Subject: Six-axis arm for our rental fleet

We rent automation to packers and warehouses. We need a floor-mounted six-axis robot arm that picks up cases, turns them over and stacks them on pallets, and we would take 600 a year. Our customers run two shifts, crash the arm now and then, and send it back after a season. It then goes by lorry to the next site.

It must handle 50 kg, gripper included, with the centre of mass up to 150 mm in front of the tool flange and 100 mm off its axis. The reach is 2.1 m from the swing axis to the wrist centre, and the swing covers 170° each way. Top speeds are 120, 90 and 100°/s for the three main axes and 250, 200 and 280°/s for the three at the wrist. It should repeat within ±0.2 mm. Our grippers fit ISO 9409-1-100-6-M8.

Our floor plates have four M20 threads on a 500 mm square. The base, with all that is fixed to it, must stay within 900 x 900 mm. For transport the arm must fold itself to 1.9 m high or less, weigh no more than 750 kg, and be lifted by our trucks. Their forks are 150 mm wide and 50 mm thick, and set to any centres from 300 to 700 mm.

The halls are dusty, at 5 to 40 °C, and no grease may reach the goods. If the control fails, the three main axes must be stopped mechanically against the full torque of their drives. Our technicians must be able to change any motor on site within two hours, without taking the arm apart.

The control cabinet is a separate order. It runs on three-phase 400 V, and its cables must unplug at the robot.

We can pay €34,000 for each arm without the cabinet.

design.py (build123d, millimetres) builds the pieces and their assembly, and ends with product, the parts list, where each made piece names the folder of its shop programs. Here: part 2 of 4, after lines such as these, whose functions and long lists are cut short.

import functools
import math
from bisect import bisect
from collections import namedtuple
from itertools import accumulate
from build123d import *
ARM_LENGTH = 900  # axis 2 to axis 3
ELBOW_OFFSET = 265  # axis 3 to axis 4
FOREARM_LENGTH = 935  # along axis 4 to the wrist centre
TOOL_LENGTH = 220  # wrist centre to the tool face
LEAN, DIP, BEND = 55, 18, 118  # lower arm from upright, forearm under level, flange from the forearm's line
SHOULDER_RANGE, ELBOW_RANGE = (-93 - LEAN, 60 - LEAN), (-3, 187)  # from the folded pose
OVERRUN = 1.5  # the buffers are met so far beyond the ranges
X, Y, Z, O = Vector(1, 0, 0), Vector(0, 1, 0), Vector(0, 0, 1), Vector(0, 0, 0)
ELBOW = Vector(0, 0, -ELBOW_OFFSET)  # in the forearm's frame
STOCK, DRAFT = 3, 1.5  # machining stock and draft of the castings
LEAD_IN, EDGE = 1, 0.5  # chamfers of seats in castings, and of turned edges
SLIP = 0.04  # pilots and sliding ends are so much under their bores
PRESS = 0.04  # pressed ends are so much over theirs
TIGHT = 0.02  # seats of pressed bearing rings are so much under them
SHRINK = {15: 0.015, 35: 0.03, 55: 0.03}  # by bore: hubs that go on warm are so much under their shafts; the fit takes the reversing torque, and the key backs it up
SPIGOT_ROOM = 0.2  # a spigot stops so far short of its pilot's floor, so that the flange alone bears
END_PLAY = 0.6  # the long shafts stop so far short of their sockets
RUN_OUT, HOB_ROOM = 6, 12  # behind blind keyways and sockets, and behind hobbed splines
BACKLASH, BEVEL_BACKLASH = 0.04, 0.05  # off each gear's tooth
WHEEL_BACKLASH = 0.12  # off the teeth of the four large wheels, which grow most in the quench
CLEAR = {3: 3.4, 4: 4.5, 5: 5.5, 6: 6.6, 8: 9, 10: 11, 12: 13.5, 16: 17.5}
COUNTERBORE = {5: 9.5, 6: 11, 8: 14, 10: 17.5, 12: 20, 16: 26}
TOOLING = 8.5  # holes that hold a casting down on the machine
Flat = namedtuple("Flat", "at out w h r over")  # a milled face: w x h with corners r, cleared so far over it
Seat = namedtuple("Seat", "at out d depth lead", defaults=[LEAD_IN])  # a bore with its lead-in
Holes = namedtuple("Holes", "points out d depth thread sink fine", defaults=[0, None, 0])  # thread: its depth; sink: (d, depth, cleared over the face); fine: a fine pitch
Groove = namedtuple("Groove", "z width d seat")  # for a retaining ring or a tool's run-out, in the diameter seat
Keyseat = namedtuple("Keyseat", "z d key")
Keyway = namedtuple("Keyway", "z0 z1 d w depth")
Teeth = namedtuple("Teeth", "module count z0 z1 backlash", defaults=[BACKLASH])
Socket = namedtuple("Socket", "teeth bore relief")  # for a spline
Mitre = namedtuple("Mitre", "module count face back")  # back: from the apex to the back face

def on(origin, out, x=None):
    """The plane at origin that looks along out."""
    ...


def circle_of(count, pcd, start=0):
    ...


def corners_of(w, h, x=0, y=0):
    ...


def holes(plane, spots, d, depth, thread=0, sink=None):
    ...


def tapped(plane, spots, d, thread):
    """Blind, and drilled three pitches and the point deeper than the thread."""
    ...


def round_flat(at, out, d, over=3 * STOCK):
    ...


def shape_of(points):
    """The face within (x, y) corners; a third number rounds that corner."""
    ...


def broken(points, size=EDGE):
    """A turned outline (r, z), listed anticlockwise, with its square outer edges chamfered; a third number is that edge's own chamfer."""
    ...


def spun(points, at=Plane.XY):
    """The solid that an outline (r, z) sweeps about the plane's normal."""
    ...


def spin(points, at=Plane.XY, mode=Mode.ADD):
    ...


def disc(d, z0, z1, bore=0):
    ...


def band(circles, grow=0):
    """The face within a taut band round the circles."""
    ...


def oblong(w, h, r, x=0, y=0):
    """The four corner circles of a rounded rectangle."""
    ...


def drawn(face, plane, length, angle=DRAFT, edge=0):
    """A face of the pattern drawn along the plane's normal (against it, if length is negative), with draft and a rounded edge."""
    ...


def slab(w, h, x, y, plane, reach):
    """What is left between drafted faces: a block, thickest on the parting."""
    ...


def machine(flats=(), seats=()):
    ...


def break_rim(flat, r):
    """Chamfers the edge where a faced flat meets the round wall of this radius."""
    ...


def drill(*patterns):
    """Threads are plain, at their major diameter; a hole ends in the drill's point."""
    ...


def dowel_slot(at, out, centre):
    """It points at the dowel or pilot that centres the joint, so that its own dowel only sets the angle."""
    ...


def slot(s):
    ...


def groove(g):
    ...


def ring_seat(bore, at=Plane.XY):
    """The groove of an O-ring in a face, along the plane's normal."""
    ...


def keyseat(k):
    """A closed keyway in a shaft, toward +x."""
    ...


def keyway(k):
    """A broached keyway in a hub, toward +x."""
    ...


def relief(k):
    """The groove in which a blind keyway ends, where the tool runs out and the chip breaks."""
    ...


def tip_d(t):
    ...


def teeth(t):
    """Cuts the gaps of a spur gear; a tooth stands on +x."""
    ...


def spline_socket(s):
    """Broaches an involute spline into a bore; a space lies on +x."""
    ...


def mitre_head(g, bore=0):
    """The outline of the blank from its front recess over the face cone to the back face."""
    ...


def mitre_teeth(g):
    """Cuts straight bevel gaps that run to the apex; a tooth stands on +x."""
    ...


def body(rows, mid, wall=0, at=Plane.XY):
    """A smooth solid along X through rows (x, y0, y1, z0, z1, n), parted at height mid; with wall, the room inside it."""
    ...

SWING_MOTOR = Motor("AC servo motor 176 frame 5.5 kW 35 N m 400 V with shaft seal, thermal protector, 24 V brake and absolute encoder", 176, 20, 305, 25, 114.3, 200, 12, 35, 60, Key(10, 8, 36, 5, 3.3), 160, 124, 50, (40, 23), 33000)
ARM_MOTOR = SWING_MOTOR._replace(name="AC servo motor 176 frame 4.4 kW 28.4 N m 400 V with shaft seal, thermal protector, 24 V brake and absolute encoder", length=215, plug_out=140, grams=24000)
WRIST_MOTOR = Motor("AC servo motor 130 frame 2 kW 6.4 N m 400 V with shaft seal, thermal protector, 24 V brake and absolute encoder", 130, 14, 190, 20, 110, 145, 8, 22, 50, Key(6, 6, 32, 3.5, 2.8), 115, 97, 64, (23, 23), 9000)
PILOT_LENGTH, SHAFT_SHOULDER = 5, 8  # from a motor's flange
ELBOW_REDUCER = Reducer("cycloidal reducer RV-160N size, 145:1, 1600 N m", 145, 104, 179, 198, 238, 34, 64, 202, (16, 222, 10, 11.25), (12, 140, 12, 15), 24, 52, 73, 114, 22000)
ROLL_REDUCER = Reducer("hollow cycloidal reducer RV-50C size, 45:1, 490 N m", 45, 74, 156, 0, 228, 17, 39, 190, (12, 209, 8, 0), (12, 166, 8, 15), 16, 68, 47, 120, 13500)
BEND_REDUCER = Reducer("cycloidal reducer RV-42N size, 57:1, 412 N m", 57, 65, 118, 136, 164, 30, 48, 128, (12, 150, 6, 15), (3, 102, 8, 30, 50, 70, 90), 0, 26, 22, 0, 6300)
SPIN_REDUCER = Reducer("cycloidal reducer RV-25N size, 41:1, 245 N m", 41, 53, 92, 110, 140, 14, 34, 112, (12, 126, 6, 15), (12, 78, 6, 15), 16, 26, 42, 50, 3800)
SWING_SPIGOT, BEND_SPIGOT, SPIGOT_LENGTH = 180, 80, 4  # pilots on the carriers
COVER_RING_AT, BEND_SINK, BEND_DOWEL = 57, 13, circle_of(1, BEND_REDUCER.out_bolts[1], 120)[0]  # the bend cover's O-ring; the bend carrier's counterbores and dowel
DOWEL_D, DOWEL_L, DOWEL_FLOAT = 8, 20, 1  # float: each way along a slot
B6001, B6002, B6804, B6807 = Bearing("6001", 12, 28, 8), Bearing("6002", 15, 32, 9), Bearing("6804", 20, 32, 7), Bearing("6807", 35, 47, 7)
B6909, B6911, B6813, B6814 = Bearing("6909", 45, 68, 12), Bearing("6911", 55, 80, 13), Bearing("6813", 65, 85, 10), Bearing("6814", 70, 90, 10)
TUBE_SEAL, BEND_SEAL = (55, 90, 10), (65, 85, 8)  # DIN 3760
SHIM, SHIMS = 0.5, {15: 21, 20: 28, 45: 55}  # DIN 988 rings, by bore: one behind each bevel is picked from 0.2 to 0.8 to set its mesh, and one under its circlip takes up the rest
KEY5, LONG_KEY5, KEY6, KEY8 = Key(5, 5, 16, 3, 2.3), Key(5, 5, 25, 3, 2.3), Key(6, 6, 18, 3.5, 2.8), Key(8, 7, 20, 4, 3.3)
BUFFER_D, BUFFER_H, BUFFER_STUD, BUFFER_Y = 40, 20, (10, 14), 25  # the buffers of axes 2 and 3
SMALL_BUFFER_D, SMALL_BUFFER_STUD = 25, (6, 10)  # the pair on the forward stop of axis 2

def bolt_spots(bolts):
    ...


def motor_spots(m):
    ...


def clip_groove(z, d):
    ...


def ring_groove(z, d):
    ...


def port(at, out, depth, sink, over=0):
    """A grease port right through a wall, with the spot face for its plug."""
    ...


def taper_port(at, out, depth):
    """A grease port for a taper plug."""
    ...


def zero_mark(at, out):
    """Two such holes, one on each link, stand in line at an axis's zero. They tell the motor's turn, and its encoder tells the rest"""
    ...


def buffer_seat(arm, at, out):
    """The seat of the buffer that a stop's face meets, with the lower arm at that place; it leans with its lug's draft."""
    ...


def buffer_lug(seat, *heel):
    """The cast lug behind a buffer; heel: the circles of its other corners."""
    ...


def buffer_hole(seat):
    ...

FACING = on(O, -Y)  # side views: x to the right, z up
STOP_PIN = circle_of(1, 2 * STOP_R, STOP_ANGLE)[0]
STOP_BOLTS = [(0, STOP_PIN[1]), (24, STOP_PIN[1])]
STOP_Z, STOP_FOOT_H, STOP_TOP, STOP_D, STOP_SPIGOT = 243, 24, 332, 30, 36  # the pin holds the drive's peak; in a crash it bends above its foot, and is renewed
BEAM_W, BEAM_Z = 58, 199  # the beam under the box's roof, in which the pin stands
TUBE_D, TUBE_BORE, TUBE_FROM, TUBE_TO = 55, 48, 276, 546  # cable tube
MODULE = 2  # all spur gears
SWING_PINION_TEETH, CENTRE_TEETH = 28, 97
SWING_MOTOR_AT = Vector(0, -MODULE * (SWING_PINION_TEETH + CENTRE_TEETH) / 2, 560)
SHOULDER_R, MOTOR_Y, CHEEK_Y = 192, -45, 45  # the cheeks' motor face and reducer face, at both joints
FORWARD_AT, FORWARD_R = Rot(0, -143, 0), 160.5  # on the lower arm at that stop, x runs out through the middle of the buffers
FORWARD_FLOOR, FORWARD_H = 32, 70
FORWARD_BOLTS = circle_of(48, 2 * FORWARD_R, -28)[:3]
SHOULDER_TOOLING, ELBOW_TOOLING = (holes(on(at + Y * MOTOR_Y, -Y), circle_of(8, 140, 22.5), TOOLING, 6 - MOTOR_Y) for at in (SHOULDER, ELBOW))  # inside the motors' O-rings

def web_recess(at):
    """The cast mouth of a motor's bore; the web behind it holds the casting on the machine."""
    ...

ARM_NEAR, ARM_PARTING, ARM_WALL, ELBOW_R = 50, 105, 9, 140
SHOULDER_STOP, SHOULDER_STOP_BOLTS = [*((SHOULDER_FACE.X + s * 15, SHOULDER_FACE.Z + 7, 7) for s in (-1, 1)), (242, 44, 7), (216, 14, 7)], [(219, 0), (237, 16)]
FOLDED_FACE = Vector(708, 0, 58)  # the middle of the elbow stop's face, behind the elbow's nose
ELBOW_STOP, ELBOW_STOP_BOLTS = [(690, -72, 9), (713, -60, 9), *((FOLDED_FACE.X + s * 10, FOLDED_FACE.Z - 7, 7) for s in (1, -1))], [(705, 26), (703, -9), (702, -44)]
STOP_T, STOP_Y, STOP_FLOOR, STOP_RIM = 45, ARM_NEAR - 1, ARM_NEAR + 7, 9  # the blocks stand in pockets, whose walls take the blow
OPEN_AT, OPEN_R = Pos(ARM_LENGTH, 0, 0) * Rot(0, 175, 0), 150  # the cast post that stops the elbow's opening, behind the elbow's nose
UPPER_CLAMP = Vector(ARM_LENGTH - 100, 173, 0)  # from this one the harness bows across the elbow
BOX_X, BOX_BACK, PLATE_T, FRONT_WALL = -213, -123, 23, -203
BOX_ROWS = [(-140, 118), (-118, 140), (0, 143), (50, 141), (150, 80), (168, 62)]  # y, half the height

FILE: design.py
BOX_ROOM = [(-122, 108), (-109, 122), (0, 125), (44, 123), (139, 64), (150, 52)]
FLANGE_X, FLANGE_R, FLANGE_T, FOREARM_BOLTS, FOREARM_SPIGOT, FOREARM_SPIGOT_L = -232, 135, 23, (16, 232, 10, 11.25), 120, 8
SPIGOT_X, SPIGOT_R = FLANGE_X + FOREARM_SPIGOT_L, (FOREARM_SPIGOT - 0.1) / 2
CHEEK_TOP, CHEEK_NOSE, CHEEK_CHIN, CHEEK_NEAR, CHEEK_FAR_R = -144, (-212, -228, 14), -205, -42, 127
NECK_FOOT, NECK_POCKET = -149, oblong(48, 42, 16, -176, -174)  # the pocket lies on the neck's neutral axis
HAUNCH = [(-116, 139), (-38, 181)]  # spreads the neck under the box's near side: y, depth
GUSSETS, GUSSET_T, GUSSET_TOP = (-34, 0, 34), 16, -70  # carry the neck up into the front wall, under the wheels
BREAKOUT_AT, BREAKOUT_BOLTS = Vector(-150, CHEEK_NEAR, -203), [(15, -30), (-15, -30)]
# The buffer that the elbow stop meets, under the nose, and the one that the post meets, on a horn behind the cheek
FOLDED_BUFFER, OPEN_BUFFER = (buffer_seat(Pos(ELBOW) * Rot(0, LEAN + DIP - 90 - turn, 0) * Pos(-ARM_LENGTH, 0, 0) * frame, at, Z)
                              for turn, frame, at in ((ELBOW_RANGE[0] - OVERRUN, Location(), FOLDED_FACE), (ELBOW_RANGE[1] + OVERRUN, OPEN_AT, X * OPEN_R)))
FORE_CLAMP, BRACKET_BOLTS = Vector(-175, UPPER_CLAMP.Y, -130), [(-16, -78), (16, -78)]  # the harness's clamp on the gear box's far side
WRIST_PINION_TEETH, WHEEL_TEETH = 38, 58
WRIST_CENTRES = MODULE * (WRIST_PINION_TEETH + WHEEL_TEETH) / 2
ROLL_SPOT, BEND_SPOT, SPIN_SPOT = ((WRIST_CENTRES * math.cos(a), WRIST_CENTRES * math.sin(a)) for a in map(math.radians, (0, 135, 225)))  # the motors, in y and z
PLATE_OUTLINE = [(156, -62, 14), (156, 62, 14), (48, 131, 14), (-128, 131, 14), (-128, -131, 14), (48, -131, 14)]
PLATE_BOLTS = [(-131, 0), *((y, s * z) for y, z in ((-131, 102), (-98, 132), (-38, 133), (54, 127.5), (106, 96), (159, 34)) for s in (1, -1))]  # their counterbores keep clear of the motors' O-rings
PLATE_DOWELS = [(8, 133), (80, -112)]
PLATE_SINK, FOREARM_RING = 9, 133

ELBOW_FRONT = round_flat(X * FLANGE_X, -X, 2 * FLANGE_R + 20)
ELBOW_BACK = Flat(X * BOX_BACK + Y * 14, X, 340, 292, 20, 3 * STOCK)
ELBOW_MOTOR_FACE = Flat(ELBOW + Y * MOTOR_Y, -Y, ARM_MOTOR.side + 24, ARM_MOTOR.side + 24, 24, 2 * STOCK)
ELBOW_CHEEK = round_flat(ELBOW + Y * CHEEK_Y, Y, 2 * CHEEK_FAR_R + 2, 2 * STOCK)
ELBOW_PILOT = Seat(X * FLANGE_X, -X, FOREARM_SPIGOT, FOREARM_SPIGOT_L + SPIGOT_ROOM)
ELBOW_WAY = Seat(X * FRONT_WALL, X, 73, 22, 0)
ELBOW_MOTOR_SEAT = Seat(ELBOW + Y * MOTOR_Y, -Y, ARM_MOTOR.pilot, 48)
ELBOW_SEAT = Seat(ELBOW + Y * CHEEK_Y, Y, ELBOW_REDUCER.rear, 42)
FOREARM_HOLES = holes(on(X * FLANGE_X, -X), bolt_spots(FOREARM_BOLTS), 10, 26, 19)
FRONT_TOOLING = holes(on(X * SPIGOT_X, -X), circle_of(8, 98, 22.5), TOOLING, FRONT_WALL - SPIGOT_X + 4)  # inside the forearm's O-ring
PLATE_HOLES = tapped(on(X * BOX_BACK, X), PLATE_BOLTS, 8, 19)
DOWEL_HOLES = holes(on(X * BOX_BACK, X), PLATE_DOWELS, DOWEL_D, DOWEL_L / 2 + 5)
ELBOW_MOTOR_HOLES = holes(on(ELBOW + Y * MOTOR_Y, -Y), circle_of(4, ARM_MOTOR.pcd, 45), 12, 36, 25)
ELBOW_CASE_HOLES = tapped(on(ELBOW + Y * CHEEK_Y, Y), bolt_spots(ELBOW_REDUCER.case_bolts), 10, 28)
BREAKOUT_HOLES = tapped(on(BREAKOUT_AT, -Y), BREAKOUT_BOLTS, 5, 12)
BRACKET_AT = on((FORE_CLAMP.X, BOX_ROWS[-1][0], FORE_CLAMP.Z), Y)
BRACKET_HOLES = tapped(BRACKET_AT, BRACKET_BOLTS, 6, 13)
BRACKET_PAD = [(*c, 10) for c in BRACKET_BOLTS]  # inside the gear box: it keeps these holes out of the grease
ELBOW_MARK = zero_mark(ELBOW + Vector(CHEEK_FAR_R - 0.5, 30, 0), X)
ELBOW_EARTH = tapped(FACING.offset(-CHEEK_NEAR), [(-182, -262)], 6, 13)  # beside the breakout
ELBOW_PORTS = [port((-178, BOX_ROWS[0][0], -86), -Y, 22, 4), port((-168, BOX_ROWS[-1][0], 0), Y, 22, 4)]
ELBOW_LUGS = [oblong(22, 44, 5, x, 150) for x in (-200, -140)]


def gear_box(rows, x0, x1, lean0=1, lean1=1):
    """Lofted across the forearm; its ends lean in from the parting."""
    lean = lambda y: abs(y) * math.tan(math.radians(1))
    return Solid.make_loft([Wire.make_polygon([(x, y, z) for x, z in ((x0 + lean0 * lean(y), -h), (x1 - lean1 * lean(y), -h), (x1 - lean1 * lean(y), h), (x0 + lean0 * lean(y), h))]) for y, h in rows], ruled=True)


@functools.cache
def elbow_skin():
    with BuildPart() as skin:
        box = gear_box(BOX_ROWS, BOX_X - 2, BOX_BACK + 5.5)
        add(box.fillet(4, [e for e in box.edges() if e.center().X < BOX_X + 5 and abs(e.tangent_at(0.5).Z) > 0.99 and abs(e.center().Y) > 139 and e.center().Y != 150]))
        spin([(0, -BOX_X - 8), (FLANGE_R, -BOX_X - 8), (FLANGE_R, -FLANGE_X + 6), (0, -FLANGE_X + 6)], on(O, -X))
        for way in (1, -1):
            add(drawn(shape_of(corners_of(100, 400, FLANGE_X - 5 - 50)), FACING, way * 150, -1), mode=Mode.SUBTRACT)
        hub, front = (0, -ELBOW_OFFSET, ELBOW_R), CHEEK_NOSE[0] - CHEEK_NOSE[2]
        near, far = band([CHEEK_NOSE, hub]), Pos(hub[:2]) * Face(Wire.make_circle(CHEEK_FAR_R))
        for outline, reach, chin in ((near, -CHEEK_NEAR, CHEEK_NOSE[1]), (far, 4 - CHEEK_Y, CHEEK_CHIN)):  # the stop block passes behind the nose
            with BuildSketch(mode=Mode.PRIVATE) as cheek:
                add(outline)
                with Locations((0, CHEEK_TOP)):
                    Rectangle(600, 100, align=(Align.CENTER, Align.MIN), mode=Mode.SUBTRACT)
                Polygon((front, chin), (0, chin), (0, NECK_FOOT), (BOX_BACK - 4, NECK_FOOT), (BOX_BACK - 4, -126), (front, -126), align=None)
            add(drawn(cheek.face(), FACING, reach))
        add(gear_box(HAUNCH, BOX_X - 2, BOX_BACK - 5).split(Plane.XY.offset(-130), Keep.BOTTOM))
        add([buffer_lug(FOLDED_BUFFER, (-128, -206, 4), (-220, -170, 4)), buffer_lug(OPEN_BUFFER, (126, -149, 4), (48, -149, 4), (80, -180, 4))])
        add(drawn(band(oblong(ARM_MOTOR.side + 4, ARM_MOTOR.side + 4, 22, 0, -ELBOW_OFFSET)), FACING.offset(-CHEEK_NEAR - 2), CHEEK_NEAR - MOTOR_Y + STOCK + 2, 5))
        add(spun([(0, 30), (CHEEK_FAR_R - 2, 30), (CHEEK_FAR_R - 3, CHEEK_Y + STOCK), (0, CHEEK_Y + STOCK)], on(ELBOW, Y)) & drawn(cheek.face(), FACING, -CHEEK_Y - STOCK - 1))
        add(drawn(band(NECK_POCKET), FACING.offset(-1), -46, -3), mode=Mode.SUBTRACT)
        add([drawn(band(lug), FACING, way * 22, 3) for lug in ELBOW_LUGS for way in (1, -1)])
        add(web_recess(ELBOW), mode=Mode.SUBTRACT)
        spin([(0, 1), (ELBOW_REDUCER.rear / 2 - 4.5, 1, 5), (ELBOW_REDUCER.rear / 2 - 2.5, 60), (0, 60)], on(ELBOW, Y), Mode.SUBTRACT)
    return skin.part


@functools.cache
def elbow_room():
    floor = -max(h for _, h in BOX_ROOM) - 2
    gusset = shape_of([(FRONT_WALL - 2, floor), (BOX_BACK - 8, floor), (FRONT_WALL - 2, GUSSET_TOP)])
    with BuildPart() as room:
        add(gear_box(BOX_ROOM, FRONT_WALL, BOX_BACK + 60, lean0=0))
        for y in GUSSETS:
            extrude(FACING.offset(-y).location * gusset, GUSSET_T / 2, both=True, mode=Mode.SUBTRACT)
        add(drawn(band(BRACKET_PAD), BRACKET_AT, -BRACKET_HOLES.depth - 5, 5), mode=Mode.SUBTRACT)
    return room.part


def make_elbow_housing():
    with BuildPart() as housing:
        add(elbow_skin())
        add(elbow_room(), mode=Mode.SUBTRACT)
        machine([ELBOW_FRONT, ELBOW_BACK, ELBOW_MOTOR_FACE, ELBOW_CHEEK], [ELBOW_PILOT, ELBOW_WAY, ELBOW_MOTOR_SEAT, ELBOW_SEAT])
        break_rim(ELBOW_FRONT, FLANGE_R)
        ring_seat(FOREARM_RING, on(X * FLANGE_X, X))
        drill(FOREARM_HOLES, FRONT_TOOLING, PLATE_HOLES, DOWEL_HOLES, ELBOW_MOTOR_HOLES, ELBOW_TOOLING, ELBOW_CASE_HOLES, BREAKOUT_HOLES, BRACKET_HOLES, ELBOW_EARTH, *ELBOW_PORTS)
        drill(buffer_hole(FOLDED_BUFFER), buffer_hole(OPEN_BUFFER), ELBOW_MARK)
    return housing.part


PLATE_MOTOR_SEATS = [Seat(Vector(*spot, PLATE_T), Z, WRIST_MOTOR.pilot, PLATE_T) for spot in (ROLL_SPOT, BEND_SPOT, SPIN_SPOT)]
PLATE_BEARING = [Seat(O, -Z, B6002.outside, B6002.width, EDGE), Seat(Z * B6002.width, -Z, 27, 2, 0)]
PLATE_MOTOR_HOLES = tapped(Plane.XY.offset(PLATE_T), [(y + u, z + v) for y, z in (ROLL_SPOT, BEND_SPOT, SPIN_SPOT) for u, v in motor_spots(WRIST_MOTOR)], 8, 14)
PLATE_SCREW_HOLES = holes(Plane.XY.offset(PLATE_T), PLATE_BOLTS, CLEAR[8], PLATE_T + 4, sink=(COUNTERBORE[8], PLATE_SINK, 0))
PLATE_DOWEL_HOLE = Holes([Vector(PLATE_DOWELS[0])], -Z, DOWEL_D, DOWEL_L / 2 + 5)
PLATE_SLOT = dowel_slot(Vector(PLATE_DOWELS[1]), -Z, Vector(PLATE_DOWELS[0]))


def make_motor_plate():
    """Bolted metal to metal on liquid gasket, so that it stiffens the gear box."""
    with BuildPart() as plate:
        extrude(band(PLATE_OUTLINE), PLATE_T, Z)
        chamfer([e for face in plate.faces().filter_by(Plane.XY) for e in face.edges()], EDGE)
        machine(seats=PLATE_MOTOR_SEATS + PLATE_BEARING)
        drill(PLATE_MOTOR_HOLES, PLATE_SCREW_HOLES, PLATE_DOWEL_HOLE)
        slot(PLATE_SLOT)
    return plate.part


ROLL_X = 181  # the seam of axis 4, from the wrist centre
BELL_X, BELL_R, BELL_END, NECK_X, TUBE_R, ROOT_R = ROLL_X + ROLL_REDUCER.end - FOREARM_LENGTH, 115, -663, -604, 65, 77
ALONG = on(O, X)  # turned outlines about axis 4: (r, x)
BULKHEAD, SEAL_X, SEAL_WAY = (BELL_X + 56, BELL_X + 74), BELL_X + 58, 66  # the wall and lip seal that keep the roll reducer's grease in the bell
FOREARM_ROOM = [(90, BELL_X - 45), (92, BELL_X - 44), (92, BULKHEAD[0], 5), (SEAL_WAY / 2 - STOCK, BULKHEAD[0]), (SEAL_WAY / 2 - STOCK, BULKHEAD[1]), (80, BULKHEAD[1], 4), (54, NECK_X - 5, 20),
                (65, FLANGE_X - FLANGE_T - 6, 10), (33, FLANGE_X - FLANGE_T, 4), (33, SPIGOT_X + 44), (31, SPIGOT_X + 45)]
SEAL_SEAT = [(SEAL_WAY / 2, BULKHEAD[1] + 2), (SEAL_WAY / 2, SEAL_X + TUBE_SEAL[2]), (TUBE_SEAL[1] / 2, SEAL_X + TUBE_SEAL[2]), (TUBE_SEAL[1] / 2, BULKHEAD[0] + LEAD_IN), (TUBE_SEAL[1] / 2 + 3, BULKHEAD[0] - 2)]
FOREARM_FRONT = [(ROLL_REDUCER.rear / 2, BELL_X + 37), (ROLL_REDUCER.rear / 2, BELL_X + LEAD_IN), (ROLL_REDUCER.rear / 2 + LEAD_IN, BELL_X), (BELL_R - LEAD_IN, BELL_X), (BELL_R, BELL_X + LEAD_IN), (BELL_R, BELL_END + 6)]
FOREARM_REAR = [(FLANGE_R, FLANGE_X - FLANGE_T - 6), (FLANGE_R, FLANGE_X - LEAD_IN), (FLANGE_R - LEAD_IN, FLANGE_X), (SPIGOT_R, FLANGE_X), (SPIGOT_R, SPIGOT_X - LEAD_IN), (SPIGOT_R - LEAD_IN, SPIGOT_X),
                (B6911.outside / 2 + EDGE, SPIGOT_X), (B6911.outside / 2, SPIGOT_X - EDGE), (B6911.outside / 2, SPIGOT_X - B6911.width), (36.5, SPIGOT_X - B6911.width), (36.5, FLANGE_X - FLANGE_T - 8)]
FLANGE_HOLES = holes(on(X * (FLANGE_X - FLANGE_T), -X), bolt_spots(FOREARM_BOLTS), CLEAR[10], FLANGE_T + 6, sink=(COUNTERBORE[10], 0, 5))
BELL_HOLES = tapped(on(X * BELL_X, -X), bolt_spots(ROLL_REDUCER.case_bolts), 8, 21)
PARTING_HOLES = holes(on(X * FLANGE_X, X), circle_of(2, 250, 90), 10, FLANGE_T + 13, FLANGE_T + 8)  # for screws that push the forearm off its pilot
LOAD_BOSS, LOAD_BOSS_Z, RIB_OFFSET, RIB_END = -440, 92, 45, -400
LOAD_HOLE = tapped(on((LOAD_BOSS, 0, LOAD_BOSS_Z), Z), [(0, 0)], 8, 16)
SIDE_PAD = (112, 152, 10, -437)
BELL_PORTS = [taper_port(X * (BELL_X + 45) + out * BELL_R, out, 30) for out in (Y.rotate(Axis.X, turn) for turn in (45, -75))]  # one to fill, one to vent
WEEP_HOLE = Holes([Vector(-561, -66, -17)], -Y, 5, 22)  # vents the hollow, and shows a leaking seal
BELL_MARK = zero_mark((BELL_X + 7, -BELL_R, 0), -Y)


@functools.cache
def forearm_skin():
    inner = FLANGE_X - FLANGE_T
    with BuildPart() as skin:
        spin([(0, BELL_X - 6), (80, BELL_X - 6), (BELL_R + 2, BELL_X - 2), (BELL_R + 2, BELL_END - 2, 6), (TUBE_R, NECK_X, 14), (ROOT_R, inner - 8, 8), (ROOT_R + 18, inner),
              (FOREARM_SPIGOT / 2 + 3, FLANGE_X), (FOREARM_SPIGOT / 2 + 3, SPIGOT_X + 2), (0, SPIGOT_X + 6)], ALONG)
        rim = [(0, inner - 8), (FLANGE_R - 7, inner - 8), (FLANGE_R + 2, inner + 1), (FLANGE_R + 2, FLANGE_X + 8), (0, FLANGE_X + 8)]  # bevelled where the turned rim runs out
        add(spun(rim, ALONG) & slab(FLANGE_T + 9, 400, FLANGE_X - FLANGE_T / 2, 0, Plane.XY, 150))
        plan = shape_of([(inner + 6, -FLANGE_R + 6), (inner + 6, FLANGE_R - 6), (inner - 6, FLANGE_R - 6), (RIB_END + 20, TUBE_R + 4), (RIB_END + 20, -TUBE_R - 4), (inner - 6, -FLANGE_R + 6)])
        add([drawn(plan, Plane.XY, way * 13, 8) for way in (1, -1)])
        add([drawn(band(oblong(*SIDE_PAD)), Plane.XY, way * 15, 5) for way in (1, -1)])
        for y, up in ((s * RIB_OFFSET, u) for s in (1, -1) for u in (1, -1)):
            add(Solid.make_loft([Wire.make_polygon([(x, v, up * z) for x, v in corners_of(inner + 6 - x0, t, (inner + 6 + x0) / 2, y)]) for x0, t, z in ((RIB_END - 30, 17, 40), (inner - 6, 12, 120))], ruled=True))
        spin([(0, 50), (17, 50), (14, LOAD_BOSS_Z, 2), (0, LOAD_BOSS_Z)], on(X * LOAD_BOSS, Z))
    return skin.part


@functools.cache
def forearm_room():
    return spun([(0, FOREARM_ROOM[0][1] - 5), *FOREARM_ROOM, (0, FOREARM_ROOM[-1][1] + 2)], ALONG)


def make_forearm():
    with BuildPart() as forearm:
        add(forearm_skin())
        add(forearm_room(), mode=Mode.SUBTRACT)
        spin([(0, FOREARM_FRONT[0][1]), *FOREARM_FRONT, (BELL_R + 10, FOREARM_FRONT[-1][1]), (BELL_R + 10, BELL_X - 10), (0, BELL_X - 10)], ALONG, Mode.SUBTRACT)
        spin([(FLANGE_R + 10, FOREARM_REAR[0][1]), *FOREARM_REAR, (0, FOREARM_REAR[-1][1]), (0, SPIGOT_X + 10), (FLANGE_R + 10, SPIGOT_X + 10)], ALONG, Mode.SUBTRACT)
        spin([(0, SEAL_SEAT[0][1]), *SEAL_SEAT, (0, SEAL_SEAT[-1][1])], ALONG, Mode.SUBTRACT)
        drill(FLANGE_HOLES, PARTING_HOLES, BELL_HOLES, LOAD_HOLE, *BELL_PORTS, WEEP_HOLE, BELL_MARK)
    return forearm.part


# ---------------------------------------------------------------- wrist body, tilt housing and gear cover
WRIST_R, WRIST_FLANGE_X, HEAD_R, HEAD_Y = 94, 150, 61, 54
NECK_ROWS = [(10, -48, 48, -53, 53, 2.5), (70, -51, 51, -56, 56, 2.5), (115, -52, 52, -57, 57, 2.4), (138, -57, 57, -61, 61, 2.2), (156, -68, 68, -69, 69, 2)]
CARTRIDGE_D, CARTRIDGE_FLANGE, CARTRIDGE_X, CARTRIDGE_SEAT = 80, (96, 10), 48, 140
TRUNNION_PILOT, TRUNNION_BOLTS, TRUNNION_NOSE, ARM_FACE = 41, (4, 51, 5, 45), 36, 80
SPUR_TEETH = 27
CROSS_Z = 2 * MODULE * SPUR_TEETH  # the upper cross pinion, from axis 5
FORK_Y, BEND_FACE, BEND_R, HAND_R, KEEL_Z = 57, HEAD_Y + BEND_REDUCER.start, 85, 72, 69
SPIN_Z = TOOL_LENGTH - 20  # the output face of the spin reducer
HAND_TOP = SPIN_Z - SPIN_REDUCER.end
COVER_OUTLINE = [(0, 0, 68), (30, 139, 24), (0, 114, 51), (-30, 139, 24)]
COVER_BOLTS = [(0, -59), *((s * x, z) for x, z in ((57, -16), (53, 60), (43, 139)) for s in (1, -1))]
COVER_ROOM = [(0, 0, 40), (0, CROSS_Z, 36)]
COVER_H, COVER_DEPTH, COVER_GRIP = 34, 24, 14
IDLER_SPIGOT = 12

WRIST_BACK = round_flat(X * ROLL_X, X, 2 * WRIST_R + 20)
WRIST_SIDES = [round_flat(Y * s * HEAD_Y, Y * s, 2 * HEAD_R + 8, 6) for s in (-1, 1)]
WRIST_SEATS = [Seat(X * ROLL_X, X, CARTRIDGE_FLANGE[0] + 1, CARTRIDGE_FLANGE[1]), Seat(X * (ROLL_X - CARTRIDGE_FLANGE[1]), X, CARTRIDGE_D, ROLL_X - CARTRIDGE_FLANGE[1] - CARTRIDGE_SEAT + 2)]
WRIST_FAR_SEAT, WRIST_NEAR_SEAT = Seat(Y * HEAD_Y, Y, BEND_SPIGOT, SPIGOT_LENGTH + 5), Seat(Y * -HEAD_Y, -Y, TRUNNION_PILOT, 16, EDGE)
WRIST_WAY = Seat(Y * (HEAD_Y - WRIST_FAR_SEAT.depth), Y, BEND_SPIGOT - 6, 6, 0)  # the crown bevel passes it, and its bearing plate lies on the step
WRIST_SINK = 9
WRIST_HOLES = holes(on(X * WRIST_FLANGE_X, -X), bolt_spots(ROLL_REDUCER.out_bolts), CLEAR[8], ROLL_X - WRIST_FLANGE_X + 5, sink=(COUNTERBORE[8], WRIST_SINK, 3))
WRIST_FAR_HOLES = tapped(on(Y * HEAD_Y, Y), bolt_spots(BEND_REDUCER.out_bolts), 8, 25)
WRIST_SLOT = dowel_slot(on(Y * HEAD_Y, Y).from_local_coords(BEND_DOWEL), Y, Y * HEAD_Y)
WRIST_PORT = taper_port((100, 0, -57), -Z, 20)  # fills the bevels' chamber and the bend reducer, which vent through the bend cover
WRIST_NEAR_HOLES = holes(on(Y * -HEAD_Y, -Y), bolt_spots(TRUNNION_BOLTS), 5, 21, 16)
GAUGE_HOLES = [tapped(on(X * 166 + out * WRIST_R, out), [(0, 0)], 5, 8) for out in ((-Y).rotate(Axis.X, turn) for turn in (30, -30))]  # for the mastering gauge
ZERO_PAD, ZERO_POINTER = oblong(24, 9, 3, 112, -51.5), oblong(17, 44, 3, -68.5, -79)  # they meet when the wrist is straight
WRIST_MARKS = [zero_mark((ROLL_X - 6, -WRIST_R, 0), -Y), zero_mark((108, -56, 0), -Y)]


@functools.cache
def wrist_skin():
    with BuildPart() as skin:
        spin(disc(2 * HEAD_R, -HEAD_Y - 6, HEAD_Y + 6), on(O, Y))
        add(slab(200, 2 * (HEAD_Y + STOCK + 0.5), 0, 0, Plane.XY, 80), mode=Mode.INTERSECT)
        add(body(NECK_ROWS, 0))
        add([drawn(band(ZERO_PAD), Plane.XY, way * 10, 3) for way in (1, -1)])
        add(spun([(0, WRIST_FLANGE_X - 14), (WRIST_R, WRIST_FLANGE_X + 1, 3), (WRIST_R, ROLL_X + 6), (0, ROLL_X + 6)], ALONG) & slab(200, 300, ROLL_X + 5 - 100, 0, Plane.XY, 100))
    return skin.part


@functools.cache
def wrist_room():
    with BuildPart() as room:
        spin([(0, 20), (43, 20), (43, CARTRIDGE_SEAT), (CARTRIDGE_D / 2 - STOCK, CARTRIDGE_SEAT), (CARTRIDGE_D / 2 - STOCK, ROLL_X + 40), (0, ROLL_X + 42)], ALONG)
        spin([(0, -40), (41, -40, 5), (41, 41), (WRIST_WAY.d / 2 - STOCK, 41), (WRIST_WAY.d / 2 - STOCK, HEAD_Y + 35), (0, HEAD_Y + 37)], on(O, Y))
    return room.part


def make_wrist_body():
    with BuildPart() as wrist:
        add(wrist_skin())
        add(wrist_room(), mode=Mode.SUBTRACT)
        machine([WRIST_BACK, *WRIST_SIDES], [*WRIST_SEATS, WRIST_FAR_SEAT, WRIST_WAY, WRIST_NEAR_SEAT])
        drill(WRIST_HOLES, WRIST_FAR_HOLES, WRIST_NEAR_HOLES, *GAUGE_HOLES, WRIST_PORT, *WRIST_MARKS)
        slot(WRIST_SLOT)
    return wrist.part


TILT_NEAR = Flat(Vector(0, -ARM_FACE, 50), -Y, 180, 280, 20, 3 * STOCK)
TILT_FAR = Flat(Vector(0, BEND_FACE, 40), Y, 210, 290, 20, 3 * STOCK)
TILT_TOP = Flat(Z * HAND_TOP, Z, 190, 200, 20, 3 * STOCK)
TILT_SUPPORT = Seat(Y * -ARM_FACE, -Y, B6813.outside - TIGHT, B6813.width + 1 + BEND_SEAL[2], EDGE)
TILT_LIP = Seat(Y * (TILT_SUPPORT.depth - ARM_FACE), -Y, 76, 8, 0)
TILT_CROSS = [Seat(Vector(0, -ARM_FACE, CROSS_Z), -Y, B6813.d + 1, ARM_FACE - HEAD_Y, EDGE), Seat(Vector(0, -HEAD_Y, CROSS_Z), -Y, TRUNNION_PILOT, 46, EDGE)]
TILT_BEND = Seat(Y * BEND_FACE, Y, BEND_REDUCER.front, BEND_FACE - FORK_Y + 2)
TILT_SPIN = Seat(Z * HAND_TOP, Z, SPIN_REDUCER.rear, 20)
TILT_PLATE = Seat(Z * (HAND_TOP - TILT_SPIN.depth), Z, 100, 5, EDGE)  # for the flange bevel's bearing plate
COVER_HOLES = tapped(FACING.offset(ARM_FACE), COVER_BOLTS, 5, 13)
TILT_CROSS_HOLES = tapped(on((0, -HEAD_Y, CROSS_Z), -Y), bolt_spots(TRUNNION_BOLTS), 5, 12)
IDLER_HOLE = holes(FACING.offset(ARM_FACE), [(0, CROSS_Z / 2)], IDLER_SPIGOT, 20)
BEND_CASE_HOLES = holes(on(Y * BEND_FACE, Y), bolt_spots(BEND_REDUCER.case_bolts), 6, 31, 15)
SPIN_CASE_HOLES = tapped(on(Z * HAND_TOP, Z), bolt_spots(SPIN_REDUCER.case_bolts), 6, 13)
TILT_PORTS = [taper_port((s * HAND_R, 0, 133), X * s, 36) for s in (1, -1)]  # fill and vent the spin reducer and its bevels
SPUR_VENT, SPUR_WAY = taper_port((-64.5, -(ARM_FACE + FORK_Y) / 2, 44), -X, 37), holes(FACING.offset(ARM_FACE), [(-32, 44)], 6, 14)  # vents the spur train
TILT_MARKS = [zero_mark((0, -77, -95), -Y), zero_mark((-HAND_R, 0, HAND_TOP - 7), -X)]


@functools.cache
def tilt_skin():
    keel = lambda x: KEEL_Z + x * math.tan(math.radians(30))  # clears the wrist's neck at full bend
    top, parting = HAND_TOP + 6, Plane(O, Y, X)
    with BuildPart() as skin:
        near = Solid.extrude(FACING.location * band([COVER_OUTLINE[0], (30, 150, 24), (-30, 150, 24)]), -Y * 100)
        add(near & slab(ARM_FACE + 4 - FORK_Y, 400, -(ARM_FACE + 4 + FORK_Y) / 2, 50, parting, 100))
        far = Solid.extrude(FACING.location * band([(0, 0, BEND_R), (0, 112, 44)]), Y * 100)
        add(far & slab(BEND_FACE + 4 - FORK_Y, 400, (BEND_FACE + 4 + FORK_Y) / 2, 50, parting, 100))
        spin([(0, KEEL_Z + 2), (HAND_R, keel(HAND_R) + 2, 8), (HAND_R, top + 4), (0, top + 4)])
        extrude(FACING.location * shape_of([(0, KEEL_Z, 10), (42, keel(42), 8), (42, 140), (-42, 140), (-42, keel(42), 8)]), FORK_Y + 5, Y, both=True)
        collar = TILT_CROSS[0].d / 2 + 7  # the wall round the upper trunnion
        spin([(0, HEAD_Y - 9), (collar - 8, HEAD_Y - 9), (collar, HEAD_Y - 3), (collar, FORK_Y + 5), (0, FORK_Y + 5)], on(Z * CROSS_Z, -Y))
        add([drawn(band(ZERO_POINTER), parting, way * 7, 3) for way in (1, -1)])
        add(slab(400, 400, 0, top - 1 - 200, parting, 100), mode=Mode.INTERSECT)
    return skin.part


@functools.cache
def tilt_rooms():
    """Cores of the two bores and of the bevel chamber"""
    bores = [spun([(0, -ARM_FACE - 32), (35, -ARM_FACE - 30), (35, -FORK_Y + 12), (0, -FORK_Y + 14)], on(O, Y)), spun([(0, FORK_Y - 15), (65, FORK_Y - 12), (65, BEND_FACE + 30), (0, BEND_FACE + 33)], on(O, Y))]
    chamber = spun([(0, 94), (16, 96), (25, 104), (25, 112), (43, 128), (43, HAND_TOP - 17), (53, HAND_TOP - 17), (53, HAND_TOP + 35), (0, HAND_TOP + 38)])
    return [*bores, chamber.cut(Solid.make_box(200, 60, 60, Plane((-100, -94, HAND_TOP - 17 - 60))))]


def make_tilt_housing():
    with BuildPart() as housing:
        add(tilt_skin())
        add(tilt_rooms(), mode=Mode.SUBTRACT)
        machine([TILT_NEAR, TILT_FAR, TILT_TOP], [TILT_SUPPORT, TILT_LIP, *TILT_CROSS, TILT_BEND, TILT_SPIN, TILT_PLATE])
        drill(COVER_HOLES, TILT_CROSS_HOLES, IDLER_HOLE, BEND_CASE_HOLES, SPIN_CASE_HOLES, *TILT_PORTS, SPUR_VENT, SPUR_WAY, *TILT_MARKS)
    return housing.part


COVER_FACE = Flat(Vector(0, 48, 0), -Z, 180, 280, 20, 3 * STOCK)
COVER_SCREW_HOLES = holes(Plane.XY.offset(COVER_GRIP), COVER_BOLTS, CLEAR[5], COVER_GRIP + 4, sink=(13, 0, 18))
COVER_PORT = port((0, CROSS_Z / 2, COVER_H), Z, 16, 2)
COVER_CROWN = [(-STOCK, 0), (6, 0.5), (13, 3), (21, 10), (28, 20)]  # height, inset


@functools.cache
def cover_skin():
    ridge = [(0, 0, 28), (13, 124, 10), (0, 108, 27), (-13, 124, 10)]
    with BuildPart() as skin:
        loft([*(Pos(0, 0, z) * band(COVER_OUTLINE, -inset) for z, inset in COVER_CROWN), Pos(0, 0, COVER_H) * band(ridge)])
    return skin.part


@functools.cache
def cover_room():
    return drawn(band(COVER_ROOM), Plane.XY.offset(-STOCK), COVER_DEPTH + STOCK - 2, 3, 5)


def make_gear_cover():
    with BuildPart() as cover:
        add(cover_skin())
        add(cover_room(), mode=Mode.SUBTRACT)
        machine([COVER_FACE])
        drill(COVER_SCREW_HOLES, COVER_PORT)
    return cover.part


# ---------------------------------------------------------------- spur gears
Gear = namedtuple("Gear", "outline teeth keyway")
FACE = 14  # of the wrist's wheels
CENTRE_Z, CENTRE_W, CENTRE_BORE, CENTRE_BOLTS = 434, 20, 76, (6, 94, 6, 0)
ROLL_TEETH_X, BEND_TEETH_X, SPIN_TEETH_X = -200, -171, -150  # front faces of the three wheels' teeth
MOTOR_X = BOX_BACK + PLATE_T
TAIL_BEARING_X = ROLL_TEETH_X + FACE  # the bend shaft's bearing, in the end of the roll tube


def wheel(count, bore, key, z0, z1, hub, h0, h1, backlash=BACKLASH):
    """Teeth from z0 to z1 on a hub from h0 to h1; a keyed hub is shrunk on."""
    t, bore = Teeth(MODULE, count, z0, z1, backlash), bore - SHRINK[bore] if key else bore
    front, back = [(hub / 2, h0), (hub / 2, z0)] * (h0 < z0), [(hub / 2, z1), (hub / 2, h1)] * (h1 > z1)
    return Gear(broken([(bore / 2, h0), *front, (tip_d(t) / 2, z0), (tip_d(t) / 2, z1), *back, (bore / 2, h1)]), t, key and Keyway(h0, h1, bore, key.w, key.hub))

def pinion(m, count, z0, z1, hub):
    """A sleeve that a key and an end screw hold on a motor's shaft; z from the motor's flange."""
    t, floor = Teeth(MODULE, count, z0, z1), -m.reach - 4
    seat = floor - 8
    end = min(z0, seat - 2)
    nose = [(hub / 2, end), (hub / 2, z0)] * (end < z0)
    outline = [(CLEAR[m.bolt] / 2, seat, 0), (COUNTERBORE[m.bolt] / 2, seat), (COUNTERBORE[m.bolt] / 2, end), *nose, (tip_d(t) / 2, z0), (tip_d(t) / 2, z1), (hub / 2, z1), (hub / 2, -SHAFT_SHOULDER), (m.shaft / 2, -SHAFT_SHOULDER), (m.shaft / 2, floor), (CLEAR[m.bolt] / 2, floor, 0)]
    return Gear(broken(outline), t, Keyway(floor + 1 + RUN_OUT, -SHAFT_SHOULDER, m.shaft, m.key.w, m.key.hub))


CENTRE_GEAR = wheel(CENTRE_TEETH, CENTRE_BORE, None, 0, CENTRE_W, 0, 0, CENTRE_W, WHEEL_BACKLASH)
CENTRE_HOLES = holes(Plane.XY.offset(CENTRE_W), bolt_spots(CENTRE_BOLTS), CLEAR[6], CENTRE_W + 4)
SWING_PINION = pinion(SWING_MOTOR, SWING_PINION_TEETH, CENTRE_Z - SWING_MOTOR_AT.Z, CENTRE_Z + CENTRE_W + 2 - SWING_MOTOR_AT.Z, 50)
ROLL_PINION, BEND_PINION, SPIN_PINION = (pinion(WRIST_MOTOR, WRIST_PINION_TEETH, x - MOTOR_X, x + FACE - MOTOR_X, 36) for x in (ROLL_TEETH_X, BEND_TEETH_X, SPIN_TEETH_X))
ROLL_WHEEL = wheel(WHEEL_TEETH, B6911.d, KEY8, 0, FACE, 68, SPIGOT_X - ROLL_TEETH_X, FACE, WHEEL_BACKLASH)
BEND_WHEEL = wheel(WHEEL_TEETH, B6807.d, KEY6, 0, FACE, 43, TAIL_BEARING_X + B6807.width - BEND_TEETH_X, FACE, WHEEL_BACKLASH)
SPIN_WHEEL = wheel(WHEEL_TEETH, B6002.d, LONG_KEY5, 0, FACE, 23, 0, BOX_BACK - SPIN_TEETH_X, WHEEL_BACKLASH)
SPUR_FROM, SPUR_TO = ARM_FACE + 3, ARM_FACE + 18  # the wrist's spur train, from the wrist centre
CROSS_SPUR = wheel(SPUR_TEETH, B6002.d, KEY5, 0, SPUR_TO - SPUR_FROM, 23, ARM_FACE - SPUR_FROM, SPUR_TO - SPUR_FROM)
IDLER_LIP = 3
IDLER_TEETH = Teeth(MODULE, SPUR_TEETH, 0, SPUR_TO - SPUR_FROM)
IDLER = Gear(broken([(14, 0), (tip_d(IDLER_TEETH) / 2, 0), (tip_d(IDLER_TEETH) / 2, IDLER_TEETH.z1), (B6002.outside / 2, IDLER_TEETH.z1), (B6002.outside / 2, IDLER_LIP), (14, IDLER_LIP)]), IDLER_TEETH, None)
IDLER_GROOVE = ring_groove(IDLER_LIP + B6002.width, B6002.outside)


def spur_gear(g, grooves=(), patterns=()):
    with BuildPart() as gear:
        spin(g.outline)
        teeth(g.teeth)
        if g.keyway:
            keyway(g.keyway)
        for ring in grooves:
            groove(ring)
        drill(*patterns)
    return gear.part


def make_centre_gear():
    return spur_gear(CENTRE_GEAR, patterns=[CENTRE_HOLES])


def make_swing_pinion():
    return spur_gear(SWING_PINION, [relief(SWING_PINION.keyway)])


def make_roll_pinion():
    return spur_gear(ROLL_PINION, [relief(ROLL_PINION.keyway)])


def make_bend_pinion():
    return spur_gear(BEND_PINION, [relief(BEND_PINION.keyway)])


def make_spin_pinion():
    return spur_gear(SPIN_PINION, [relief(SPIN_PINION.keyway)])


def make_roll_wheel():
    return spur_gear(ROLL_WHEEL)


def make_bend_wheel():
    return spur_gear(BEND_WHEEL)


def make_spin_wheel():
    return spur_gear(SPIN_WHEEL)


def make_cross_spur():
    return spur_gear(CROSS_SPUR)


def make_idler():
    return spur_gear(IDLER, [IDLER_GROOVE])


# ---------------------------------------------------------------- bevel gears and shafts
Shaft = namedtuple("Shaft", "outline grooves keyseats mitre socket spline", defaults=[(), (), None, None, None])
LARGE_MITRE, SMALL_MITRE = Mitre(3, 22, 12, 38), Mitre(2.5, 14, 7, 21)
REAR_BEARING_X, CORE_FRONT_X, CORE_REAR_X = 100, 30, 85  # bearings in the cartridge and inside the bend bevel, from the wrist centre
BEND_SPLINE, SPIN_SPLINE = Teeth(1, 35, 138, 160), Teeth(0.8, 17, 106, 125)  # on which the two inner shafts plug into their bevels
BEND_SOCKET, SPIN_SOCKET = (Socket(t, bore, Groove(t.z0 - RUN_OUT, RUN_OUT, tip_d(t) + 1, bore)) for t, bore in ((BEND_SPLINE, 34), (SPIN_SPLINE, 13)))
CROWN_SEATS, FLANGE_SEATS = (39, 121), (24, SPIN_Z + 1 - CROSS_Z)  # the bearings before and behind the input gears of axes 5 and 6, from their bevels' apexes


def socket_mouth(s):
    """The outline of a socket, from its lead-in down to its floor."""
    return [(s.bore / 2, s.teeth.z1, (s.relief.d - s.bore) / 2), (s.bore / 2, s.relief.z)]


def input_bevel(g, front, tail):
    """A bevel whose stem carries a reducer's input gear between two bearings."""
    clip, end = tail - 8, tail + B6001.width
    outline = [*mitre_head(g), (10, g.back), (10, front - SHIM, 0), (B6002.d / 2, front - SHIM), (B6002.d / 2, tail, 0.3), (B6001.d / 2, tail), (B6001.d / 2, end), (0, end)]
    return Shaft(broken(outline), [clip_groove(clip + SHIM, B6002.d)], [Keyseat(clip - 16, B6002.d, LONG_KEY5)], g)


BEND_BEVEL = Shaft(broken([*mitre_head(LARGE_MITRE, B6804.outside), (25.5, LARGE_MITRE.back), (25.5, CARTRIDGE_X - SHIM), (B6909.d / 2, CARTRIDGE_X - SHIM), (B6909.d / 2, BEND_SPLINE.z1), *socket_mouth(BEND_SOCKET),
                           (B6804.outside / 2, BEND_SOCKET.relief.z), (B6804.outside / 2, CORE_REAR_X), (14, CORE_REAR_X), (14, CORE_FRONT_X + B6804.width), (B6804.outside / 2, CORE_FRONT_X + B6804.width)]),
                   [clip_groove(REAR_BEARING_X + B6909.width + SHIM, B6909.d)], (), LARGE_MITRE, BEND_SOCKET)
SPIN_BEVEL = Shaft(broken([*mitre_head(SMALL_MITRE), (12, SMALL_MITRE.back), (12, CORE_FRONT_X - SHIM), (B6804.d / 2, CORE_FRONT_X - SHIM), (B6804.d / 2, SPIN_SPLINE.z1), *socket_mouth(SPIN_SOCKET), (0, SPIN_SOCKET.relief.z)]),
                   [clip_groove(CORE_REAR_X + B6804.width + SHIM, B6804.d)], (), SMALL_MITRE, SPIN_SOCKET)
CROSS_BEVEL = Shaft(broken([*mitre_head(SMALL_MITRE), (10, SMALL_MITRE.back), (10, TRUNNION_NOSE - SHIM), (B6002.d / 2, TRUNNION_NOSE - SHIM), (B6002.d / 2, SPUR_TO + 3.5), (0, SPUR_TO + 3.5)]),
                    [clip_groove(SPUR_TO + SHIM, B6002.d)], [Keyseat((ARM_FACE + SPUR_TO) / 2, B6002.d, KEY5)], SMALL_MITRE)
CROWN_BEVEL, FLANGE_BEVEL = input_bevel(LARGE_MITRE, *CROWN_SEATS), input_bevel(SMALL_MITRE, *FLANGE_SEATS)

# The three long shafts are measured from the wrist centre.
LONG = FOREARM_LENGTH
ROLL_STOCK, BEND_STOCK, SPIN_STOCK = (58, 42), (38, 20), 18  # drawn tube and bar
ROLL_SOCKET, ROLL_LAND = (ROLL_X + 59, ROLL_X + 94), TUBE_SEAL[0] - SLIP  # the roll tube's end, which is ground for the lip seal
ROLL_TUBE_END, BEND_SHAFT_END, SPIN_SHAFT_END = LONG + TAIL_BEARING_X + B6807.width + 4, LONG + BEND_TEETH_X + FACE + 4.5, LONG + BOX_BACK + B6002.width


def long_shaft(stock, bore, front, rear_d, seat, end, counterbore=()):
    return broken([(bore / 2, front[0][1]), *front, (stock / 2, front[-1][1]), (stock / 2, seat), (rear_d / 2, seat), (rear_d / 2, end), *(counterbore or [(bore / 2, end)])])


def hob_neck(t):
    return Groove(t.z1, HOB_ROOM, round(t.module * (t.count - 2.8), 1), tip_d(t))


def splined_end(t):
    """A nose that finds the socket out of sight, and teeth with pointed ends that turn into it."""
    nose = hob_neck(t).d / 2
    return [(nose, t.z0 - RUN_OUT + END_PLAY, 2.5), (nose, t.z0), (tip_d(t) / 2, t.z0 + 3), (tip_d(t) / 2, t.z1 + HOB_ROOM)]


ROLL_TUBE = Shaft(long_shaft(*ROLL_STOCK, [(ROLL_LAND / 2, ROLL_SOCKET[0], 1.5), (ROLL_LAND / 2, LONG + BULKHEAD[1])], B6911.d, LONG + SPIGOT_X - B6911.width, ROLL_TUBE_END,
                             [(B6807.outside / 2, ROLL_TUBE_END), (B6807.outside / 2, LONG + TAIL_BEARING_X), (ROLL_STOCK[1] / 2, LONG + TAIL_BEARING_X)]),
                  [clip_groove(LONG + ROLL_TEETH_X + FACE, B6911.d), ring_groove(LONG + TAIL_BEARING_X + B6807.width, B6807.outside)], [Keyseat(ROLL_SOCKET[0] + 18, B6911.d, KEY8), Keyseat(LONG + ROLL_TEETH_X - 5, B6911.d, KEY8)])
BEND_SHAFT = Shaft(long_shaft(*BEND_STOCK, splined_end(BEND_SPLINE), B6807.d, LONG + TAIL_BEARING_X, BEND_SHAFT_END),
                   [clip_groove(LONG + BEND_TEETH_X + FACE, B6807.d)], [Keyseat(LONG + BEND_TEETH_X + 3, B6807.d, KEY6)], spline=BEND_SPLINE)
SPIN_SHAFT = Shaft(long_shaft(SPIN_STOCK, 0, splined_end(SPIN_SPLINE), B6002.d, LONG + SPIN_TEETH_X, SPIN_SHAFT_END), (), [Keyseat(LONG + (SPIN_TEETH_X + BOX_BACK) / 2, B6002.d, LONG_KEY5)], spline=SPIN_SPLINE)
IDLER_BEARING_Z = SPUR_FROM + IDLER_LIP - ARM_FACE
IDLER_PIN = Shaft(broken([(0, -14), ((IDLER_SPIGOT + PRESS) / 2, -14), ((IDLER_SPIGOT + PRESS) / 2, 0), (10, 0), (10, IDLER_BEARING_Z), (B6002.d / 2, IDLER_BEARING_Z), (B6002.d / 2, IDLER_BEARING_Z + 12.5), (0, IDLER_BEARING_Z + 12.5)]),
                  [clip_groove(IDLER_BEARING_Z + B6002.width, B6002.d)])


def shaft(s):
    with BuildPart() as piece:
        spin(s.outline)
        if s.mitre:
            mitre_teeth(s.mitre)
        for ring in s.grooves:
            groove(ring)
        for seat in s.keyseats:
            keyseat(seat)
        if s.socket:
            spline_socket(s.socket)
        if s.spline:
            groove(hob_neck(s.spline))
            teeth(s.spline)
    return piece.part


def make_bend_bevel():
    return shaft(BEND_BEVEL)


def make_spin_bevel():
    return shaft(SPIN_BEVEL)


def make_crown_bevel():
    return shaft(CROWN_BEVEL)


def make_cross_bevel():
    return shaft(CROSS_BEVEL)


def make_flange_bevel():
    return shaft(FLANGE_BEVEL)


def make_roll_tube():
    return shaft(ROLL_TUBE)


def make_bend_shaft():
    return shaft(BEND_SHAFT)


def make_spin_shaft():
    return shaft(SPIN_SHAFT)


def make_idler_pin():
    return shaft(IDLER_PIN)


# ---------------------------------------------------------------- other turned pieces
CARTRIDGE_END = ROLL_X + SPIGOT_LENGTH  # its spigot centres the wrist on the roll reducer
CARTRIDGE = broken([((B6909.outside - TIGHT) / 2, CARTRIDGE_X), (39, CARTRIDGE_X), (39, CARTRIDGE_SEAT - 1), ((CARTRIDGE_D - SLIP) / 2, CARTRIDGE_SEAT + 1), ((CARTRIDGE_D - SLIP) / 2, ROLL_X - CARTRIDGE_FLANGE[1]), (CARTRIDGE_FLANGE[0] / 2, ROLL_X - CARTRIDGE_FLANGE[1]),
                    (CARTRIDGE_FLANGE[0] / 2, ROLL_X), ((CARTRIDGE_D - SLIP) / 2, ROLL_X), ((CARTRIDGE_D - SLIP) / 2, CARTRIDGE_END), (B6909.outside / 2, CARTRIDGE_END), (B6909.outside / 2, REAR_BEARING_X), (31, REAR_BEARING_X), (31, CARTRIDGE_X + B6909.width),
                    ((B6909.outside - TIGHT) / 2, CARTRIDGE_X + B6909.width)])
TRUNNION = broken([(B6002.outside / 2, TRUNNION_NOSE), ((TRUNNION_PILOT - SLIP) / 2, TRUNNION_NOSE), ((TRUNNION_PILOT - SLIP) / 2, HEAD_Y), (B6813.d / 2, HEAD_Y), (B6813.d / 2, ARM_FACE, 1), (B6002.outside / 2, ARM_FACE),
                   (B6002.outside / 2, ARM_FACE - B6002.width), (14, ARM_FACE - B6002.width), (14, TRUNNION_NOSE + B6002.width), (B6002.outside / 2, TRUNNION_NOSE + B6002.width)])
TRUNNION_SINK = 6
TRUNNION_HOLES = holes(Plane.XY.offset(ARM_FACE), bolt_spots(TRUNNION_BOLTS), CLEAR[5], ARM_FACE - HEAD_Y + 2, sink=(COUNTERBORE[5], TRUNNION_SINK, 0))
BEND_COVER_RIM, BEND_COVER_H, TAIL_PLAY = 10, 33, 0.3


def tail_pocket(z):
    """The outline of the seat in which an input bevel's tail bearing floats, from its floor up; the bearing begins at z"""
    step, r = z + B6001.width + TAIL_PLAY, B6001.outside / 2
    return [(0, step + 1), (r - 2, step + 1), (r - 2, step, 0.2), (r, step)]


BEND_COVER_FLOOR = CROWN_SEATS[1] - HEAD_Y - BEND_REDUCER.end
BEND_COVER = broken([(BEND_REDUCER.rear / 2, 0), (BEND_REDUCER.flange / 2, 0), (BEND_REDUCER.flange / 2, BEND_COVER_RIM, 1), (68.5, BEND_COVER_RIM), (68.5, 21, 0), (52, BEND_COVER_H, 0), (0, BEND_COVER_H),
                     *tail_pocket(BEND_COVER_FLOOR), (B6001.outside / 2, BEND_COVER_FLOOR), (58, BEND_COVER_FLOOR), (BEND_REDUCER.rear / 2, 17.5)])
BEND_COVER_HOLES = holes(Plane.XY.offset(BEND_COVER_RIM), bolt_spots(BEND_REDUCER.case_bolts), CLEAR[6], BEND_COVER_RIM + 3)
BEND_COVER_PORT = taper_port((0, -36, BEND_COVER_H), Z, 19)
TOOL_D, TOOL_RECESS, TOOL_PCD, TOOL_T, TOOL_SINK = 125, (63, 6), 100, TOOL_LENGTH - SPIN_Z, 8  # ISO 9409-1-100-6-M8
TOOL_FLANGE = broken([*tail_pocket(CROSS_Z + FLANGE_SEATS[1] - SPIN_Z), (B6001.outside / 2, 0), (SPIN_REDUCER.out / 2, 0), (SPIN_REDUCER.out / 2, -3), ((TOOL_D - SLIP) / 2, -3), ((TOOL_D - SLIP) / 2, TOOL_T, 1), (TOOL_RECESS[0] / 2, TOOL_T), (TOOL_RECESS[0] / 2, TOOL_T - TOOL_RECESS[1]), (0, TOOL_T - TOOL_RECESS[1])])
TOOL_SCREW_HOLES = holes(Plane.XY.offset(TOOL_T), bolt_spots(SPIN_REDUCER.out_bolts), CLEAR[6], TOOL_T + 3, sink=(COUNTERBORE[6], TOOL_SINK, 0))
TOOL_HOLES = tapped(Plane.XY.offset(TOOL_T), circle_of(6, TOOL_PCD, 30), 8, 12)
TOOL_DOWEL = holes(Plane.XY.offset(TOOL_T), circle_of(1, TOOL_PCD), 8, 13)
TOOL_MARK = zero_mark((-TOOL_D / 2, 0, 5), -X)  # opposite the tool's dowel


def bearing_plate(d, hub, seat, z0, z1):
    """Holds an input bevel's front bearing, which begins at seat. Its rim, from z0 to z1, is a press fit, which the reducer drives home against a step of the casting"""
    bore, lip = (B6002.outside - TIGHT / 2) / 2, seat + B6002.width
    return broken([(bore, seat), (hub / 2, seat), (hub / 2, z0), (d / 2, z0), (d / 2, z1), (14, z1), (14, lip), (bore, lip)])


CROWN_PLATE = bearing_plate(BEND_SPIGOT + TIGHT, WRIST_WAY.d - 2, CROWN_SEATS[0], WRIST_WAY.at.Y, HEAD_Y - SPIGOT_LENGTH)
SPIN_REAR = SPIN_Z - SPIN_REDUCER.width - CROSS_Z
FLANGE_PLATE = bearing_plate(TILT_PLATE.d + 2 * PRESS, 42, FLANGE_SEATS[0], TILT_PLATE.at.Z - TILT_PLATE.depth - CROSS_Z, SPIN_REAR)
CROWN_PLATE_WAYS, FLANGE_PLATE_WAYS = (holes(Plane.XY.offset(z), circle_of(4, 56), 10, 15) for z in (HEAD_Y - SPIGOT_LENGTH, SPIN_REAR))  # for the grease
CABLE_TUBE = broken([(TUBE_BORE / 2, 0), (TUBE_D / 2 + PRESS, 0, 1), (TUBE_D / 2 + PRESS, 24), (TUBE_D / 2, 26), (TUBE_D / 2, TUBE_TO - TUBE_FROM, 1), (TUBE_BORE / 2, TUBE_TO - TUBE_FROM, 1)])
STOP_PIN_OUTLINE = broken([(0, BEAM_Z - STOP_Z), ((STOP_SPIGOT - SLIP) / 2, BEAM_Z - STOP_Z, 1), ((STOP_SPIGOT - SLIP) / 2, -LEAD_IN), ((STOP_SPIGOT + PRESS) / 2, 0), ((STOP_SPIGOT + PRESS) / 2, STOP_FOOT_H),
                           (STOP_D / 2, STOP_FOOT_H + 4), (STOP_D / 2, STOP_TOP - STOP_Z, 2), (0, STOP_TOP - STOP_Z)])


def turned(outline, *patterns):
    with BuildPart() as piece:
        spin(outline)
        drill(*patterns)
    return piece.part


def make_cartridge():
    return turned(CARTRIDGE)


def make_trunnion():
    return turned(TRUNNION, TRUNNION_HOLES)


def make_crown_plate():
    return turned(CROWN_PLATE, CROWN_PLATE_WAYS)


def make_flange_plate():
    return turned(FLANGE_PLATE, FLANGE_PLATE_WAYS)


def make_bend_cover():
    return turned(BEND_COVER, BEND_COVER_HOLES, BEND_COVER_PORT)


def make_tool_flange():
    return turned(TOOL_FLANGE, TOOL_SCREW_HOLES, TOOL_HOLES, TOOL_DOWEL, TOOL_MARK)


def make_cable_tube():
    return turned(CABLE_TUBE)


def make_stop_pin():
    return turned(STOP_PIN_OUTLINE)


# ---------------------------------------------------------------- stops, plates and fork pockets
STOP_SINK = 11
STOP_FOOT_HOLES = holes(Plane.XY.offset(STOP_FOOT_H), STOP_BOLTS, CLEAR[10], STOP_FOOT_H + 5, sink=(COUNTERBORE[10], STOP_SINK, 0))
STOP_FOOT_SEAT = Seat(Vector(*STOP_PIN, STOP_FOOT_H), Z, STOP_SPIGOT, STOP_FOOT_H, EDGE)
SHOULDER_STOP_HOLES, ELBOW_STOP_HOLES = (holes(Plane.XY.offset(STOP_T), spots, CLEAR[8], STOP_T + 4, sink=(COUNTERBORE[8], STOP_SINK, 0)) for spots in (SHOULDER_STOP_BOLTS, ELBOW_STOP_BOLTS))
FORWARD_STOP_HOLES = holes(Plane.XY.offset(FORWARD_H), FORWARD_BOLTS, CLEAR[12], FORWARD_H + 5)
FORWARD_BUFFER_HOLES = tapped(on((FORWARD_R, -BUFFER_H / 2, FORWARD_H), Y), [(0, 13), (0, 40)], SMALL_BUFFER_STUD[0], SMALL_BUFFER_STUD[1] + 2)
FORK_SECTION, FORK_LENGTH, FORK_X, FORK_Y_MID, FORK_PLATE_T = (200, 120, 8, 16), 85, 295, 137.5, 12
FORK_PLATE = oblong(82, 2 * FORK_Y_MID + FORK_LENGTH - 20, 8, 255)
PANEL_SIZE, PANEL_T, HATCH_T = (300, 186, 6), 4, 3
SOCKETS = {"10B": ((-73, 36), 83, (66, 35)), "16B": ((-61, -44), 103, (86, 35))}  # heavy-duty connectors: place, screw pitch, cut-out
SOCKET_PITCH, SOCKET_FLANGE = 32, 5
HATCH_AT, HATCH_SIZE, HATCH_OPENING, HATCH_PITCH = (76, -1), (114, 168, 4), (84, 134, 6), (100, 154)
BLANKS = [(54, 34, 32), (94, -30, 22)]
BOARD_SIZE, BOARD_PITCH, BOARD_HOLE, BOARD_T, STANDOFF, BOARD_PLUG = (72, 126, 3), (62, 116), 3.2, 1.6, (5.4, 12), (0, 52)
CELL_Y, PEG_X, PEG_Y, PEG_D = (-8, -34), 23.25, 6, 2.64  # the AA holders on the board, and their pegs
Sheet = namedtuple("Sheet", "outline t windows holes")
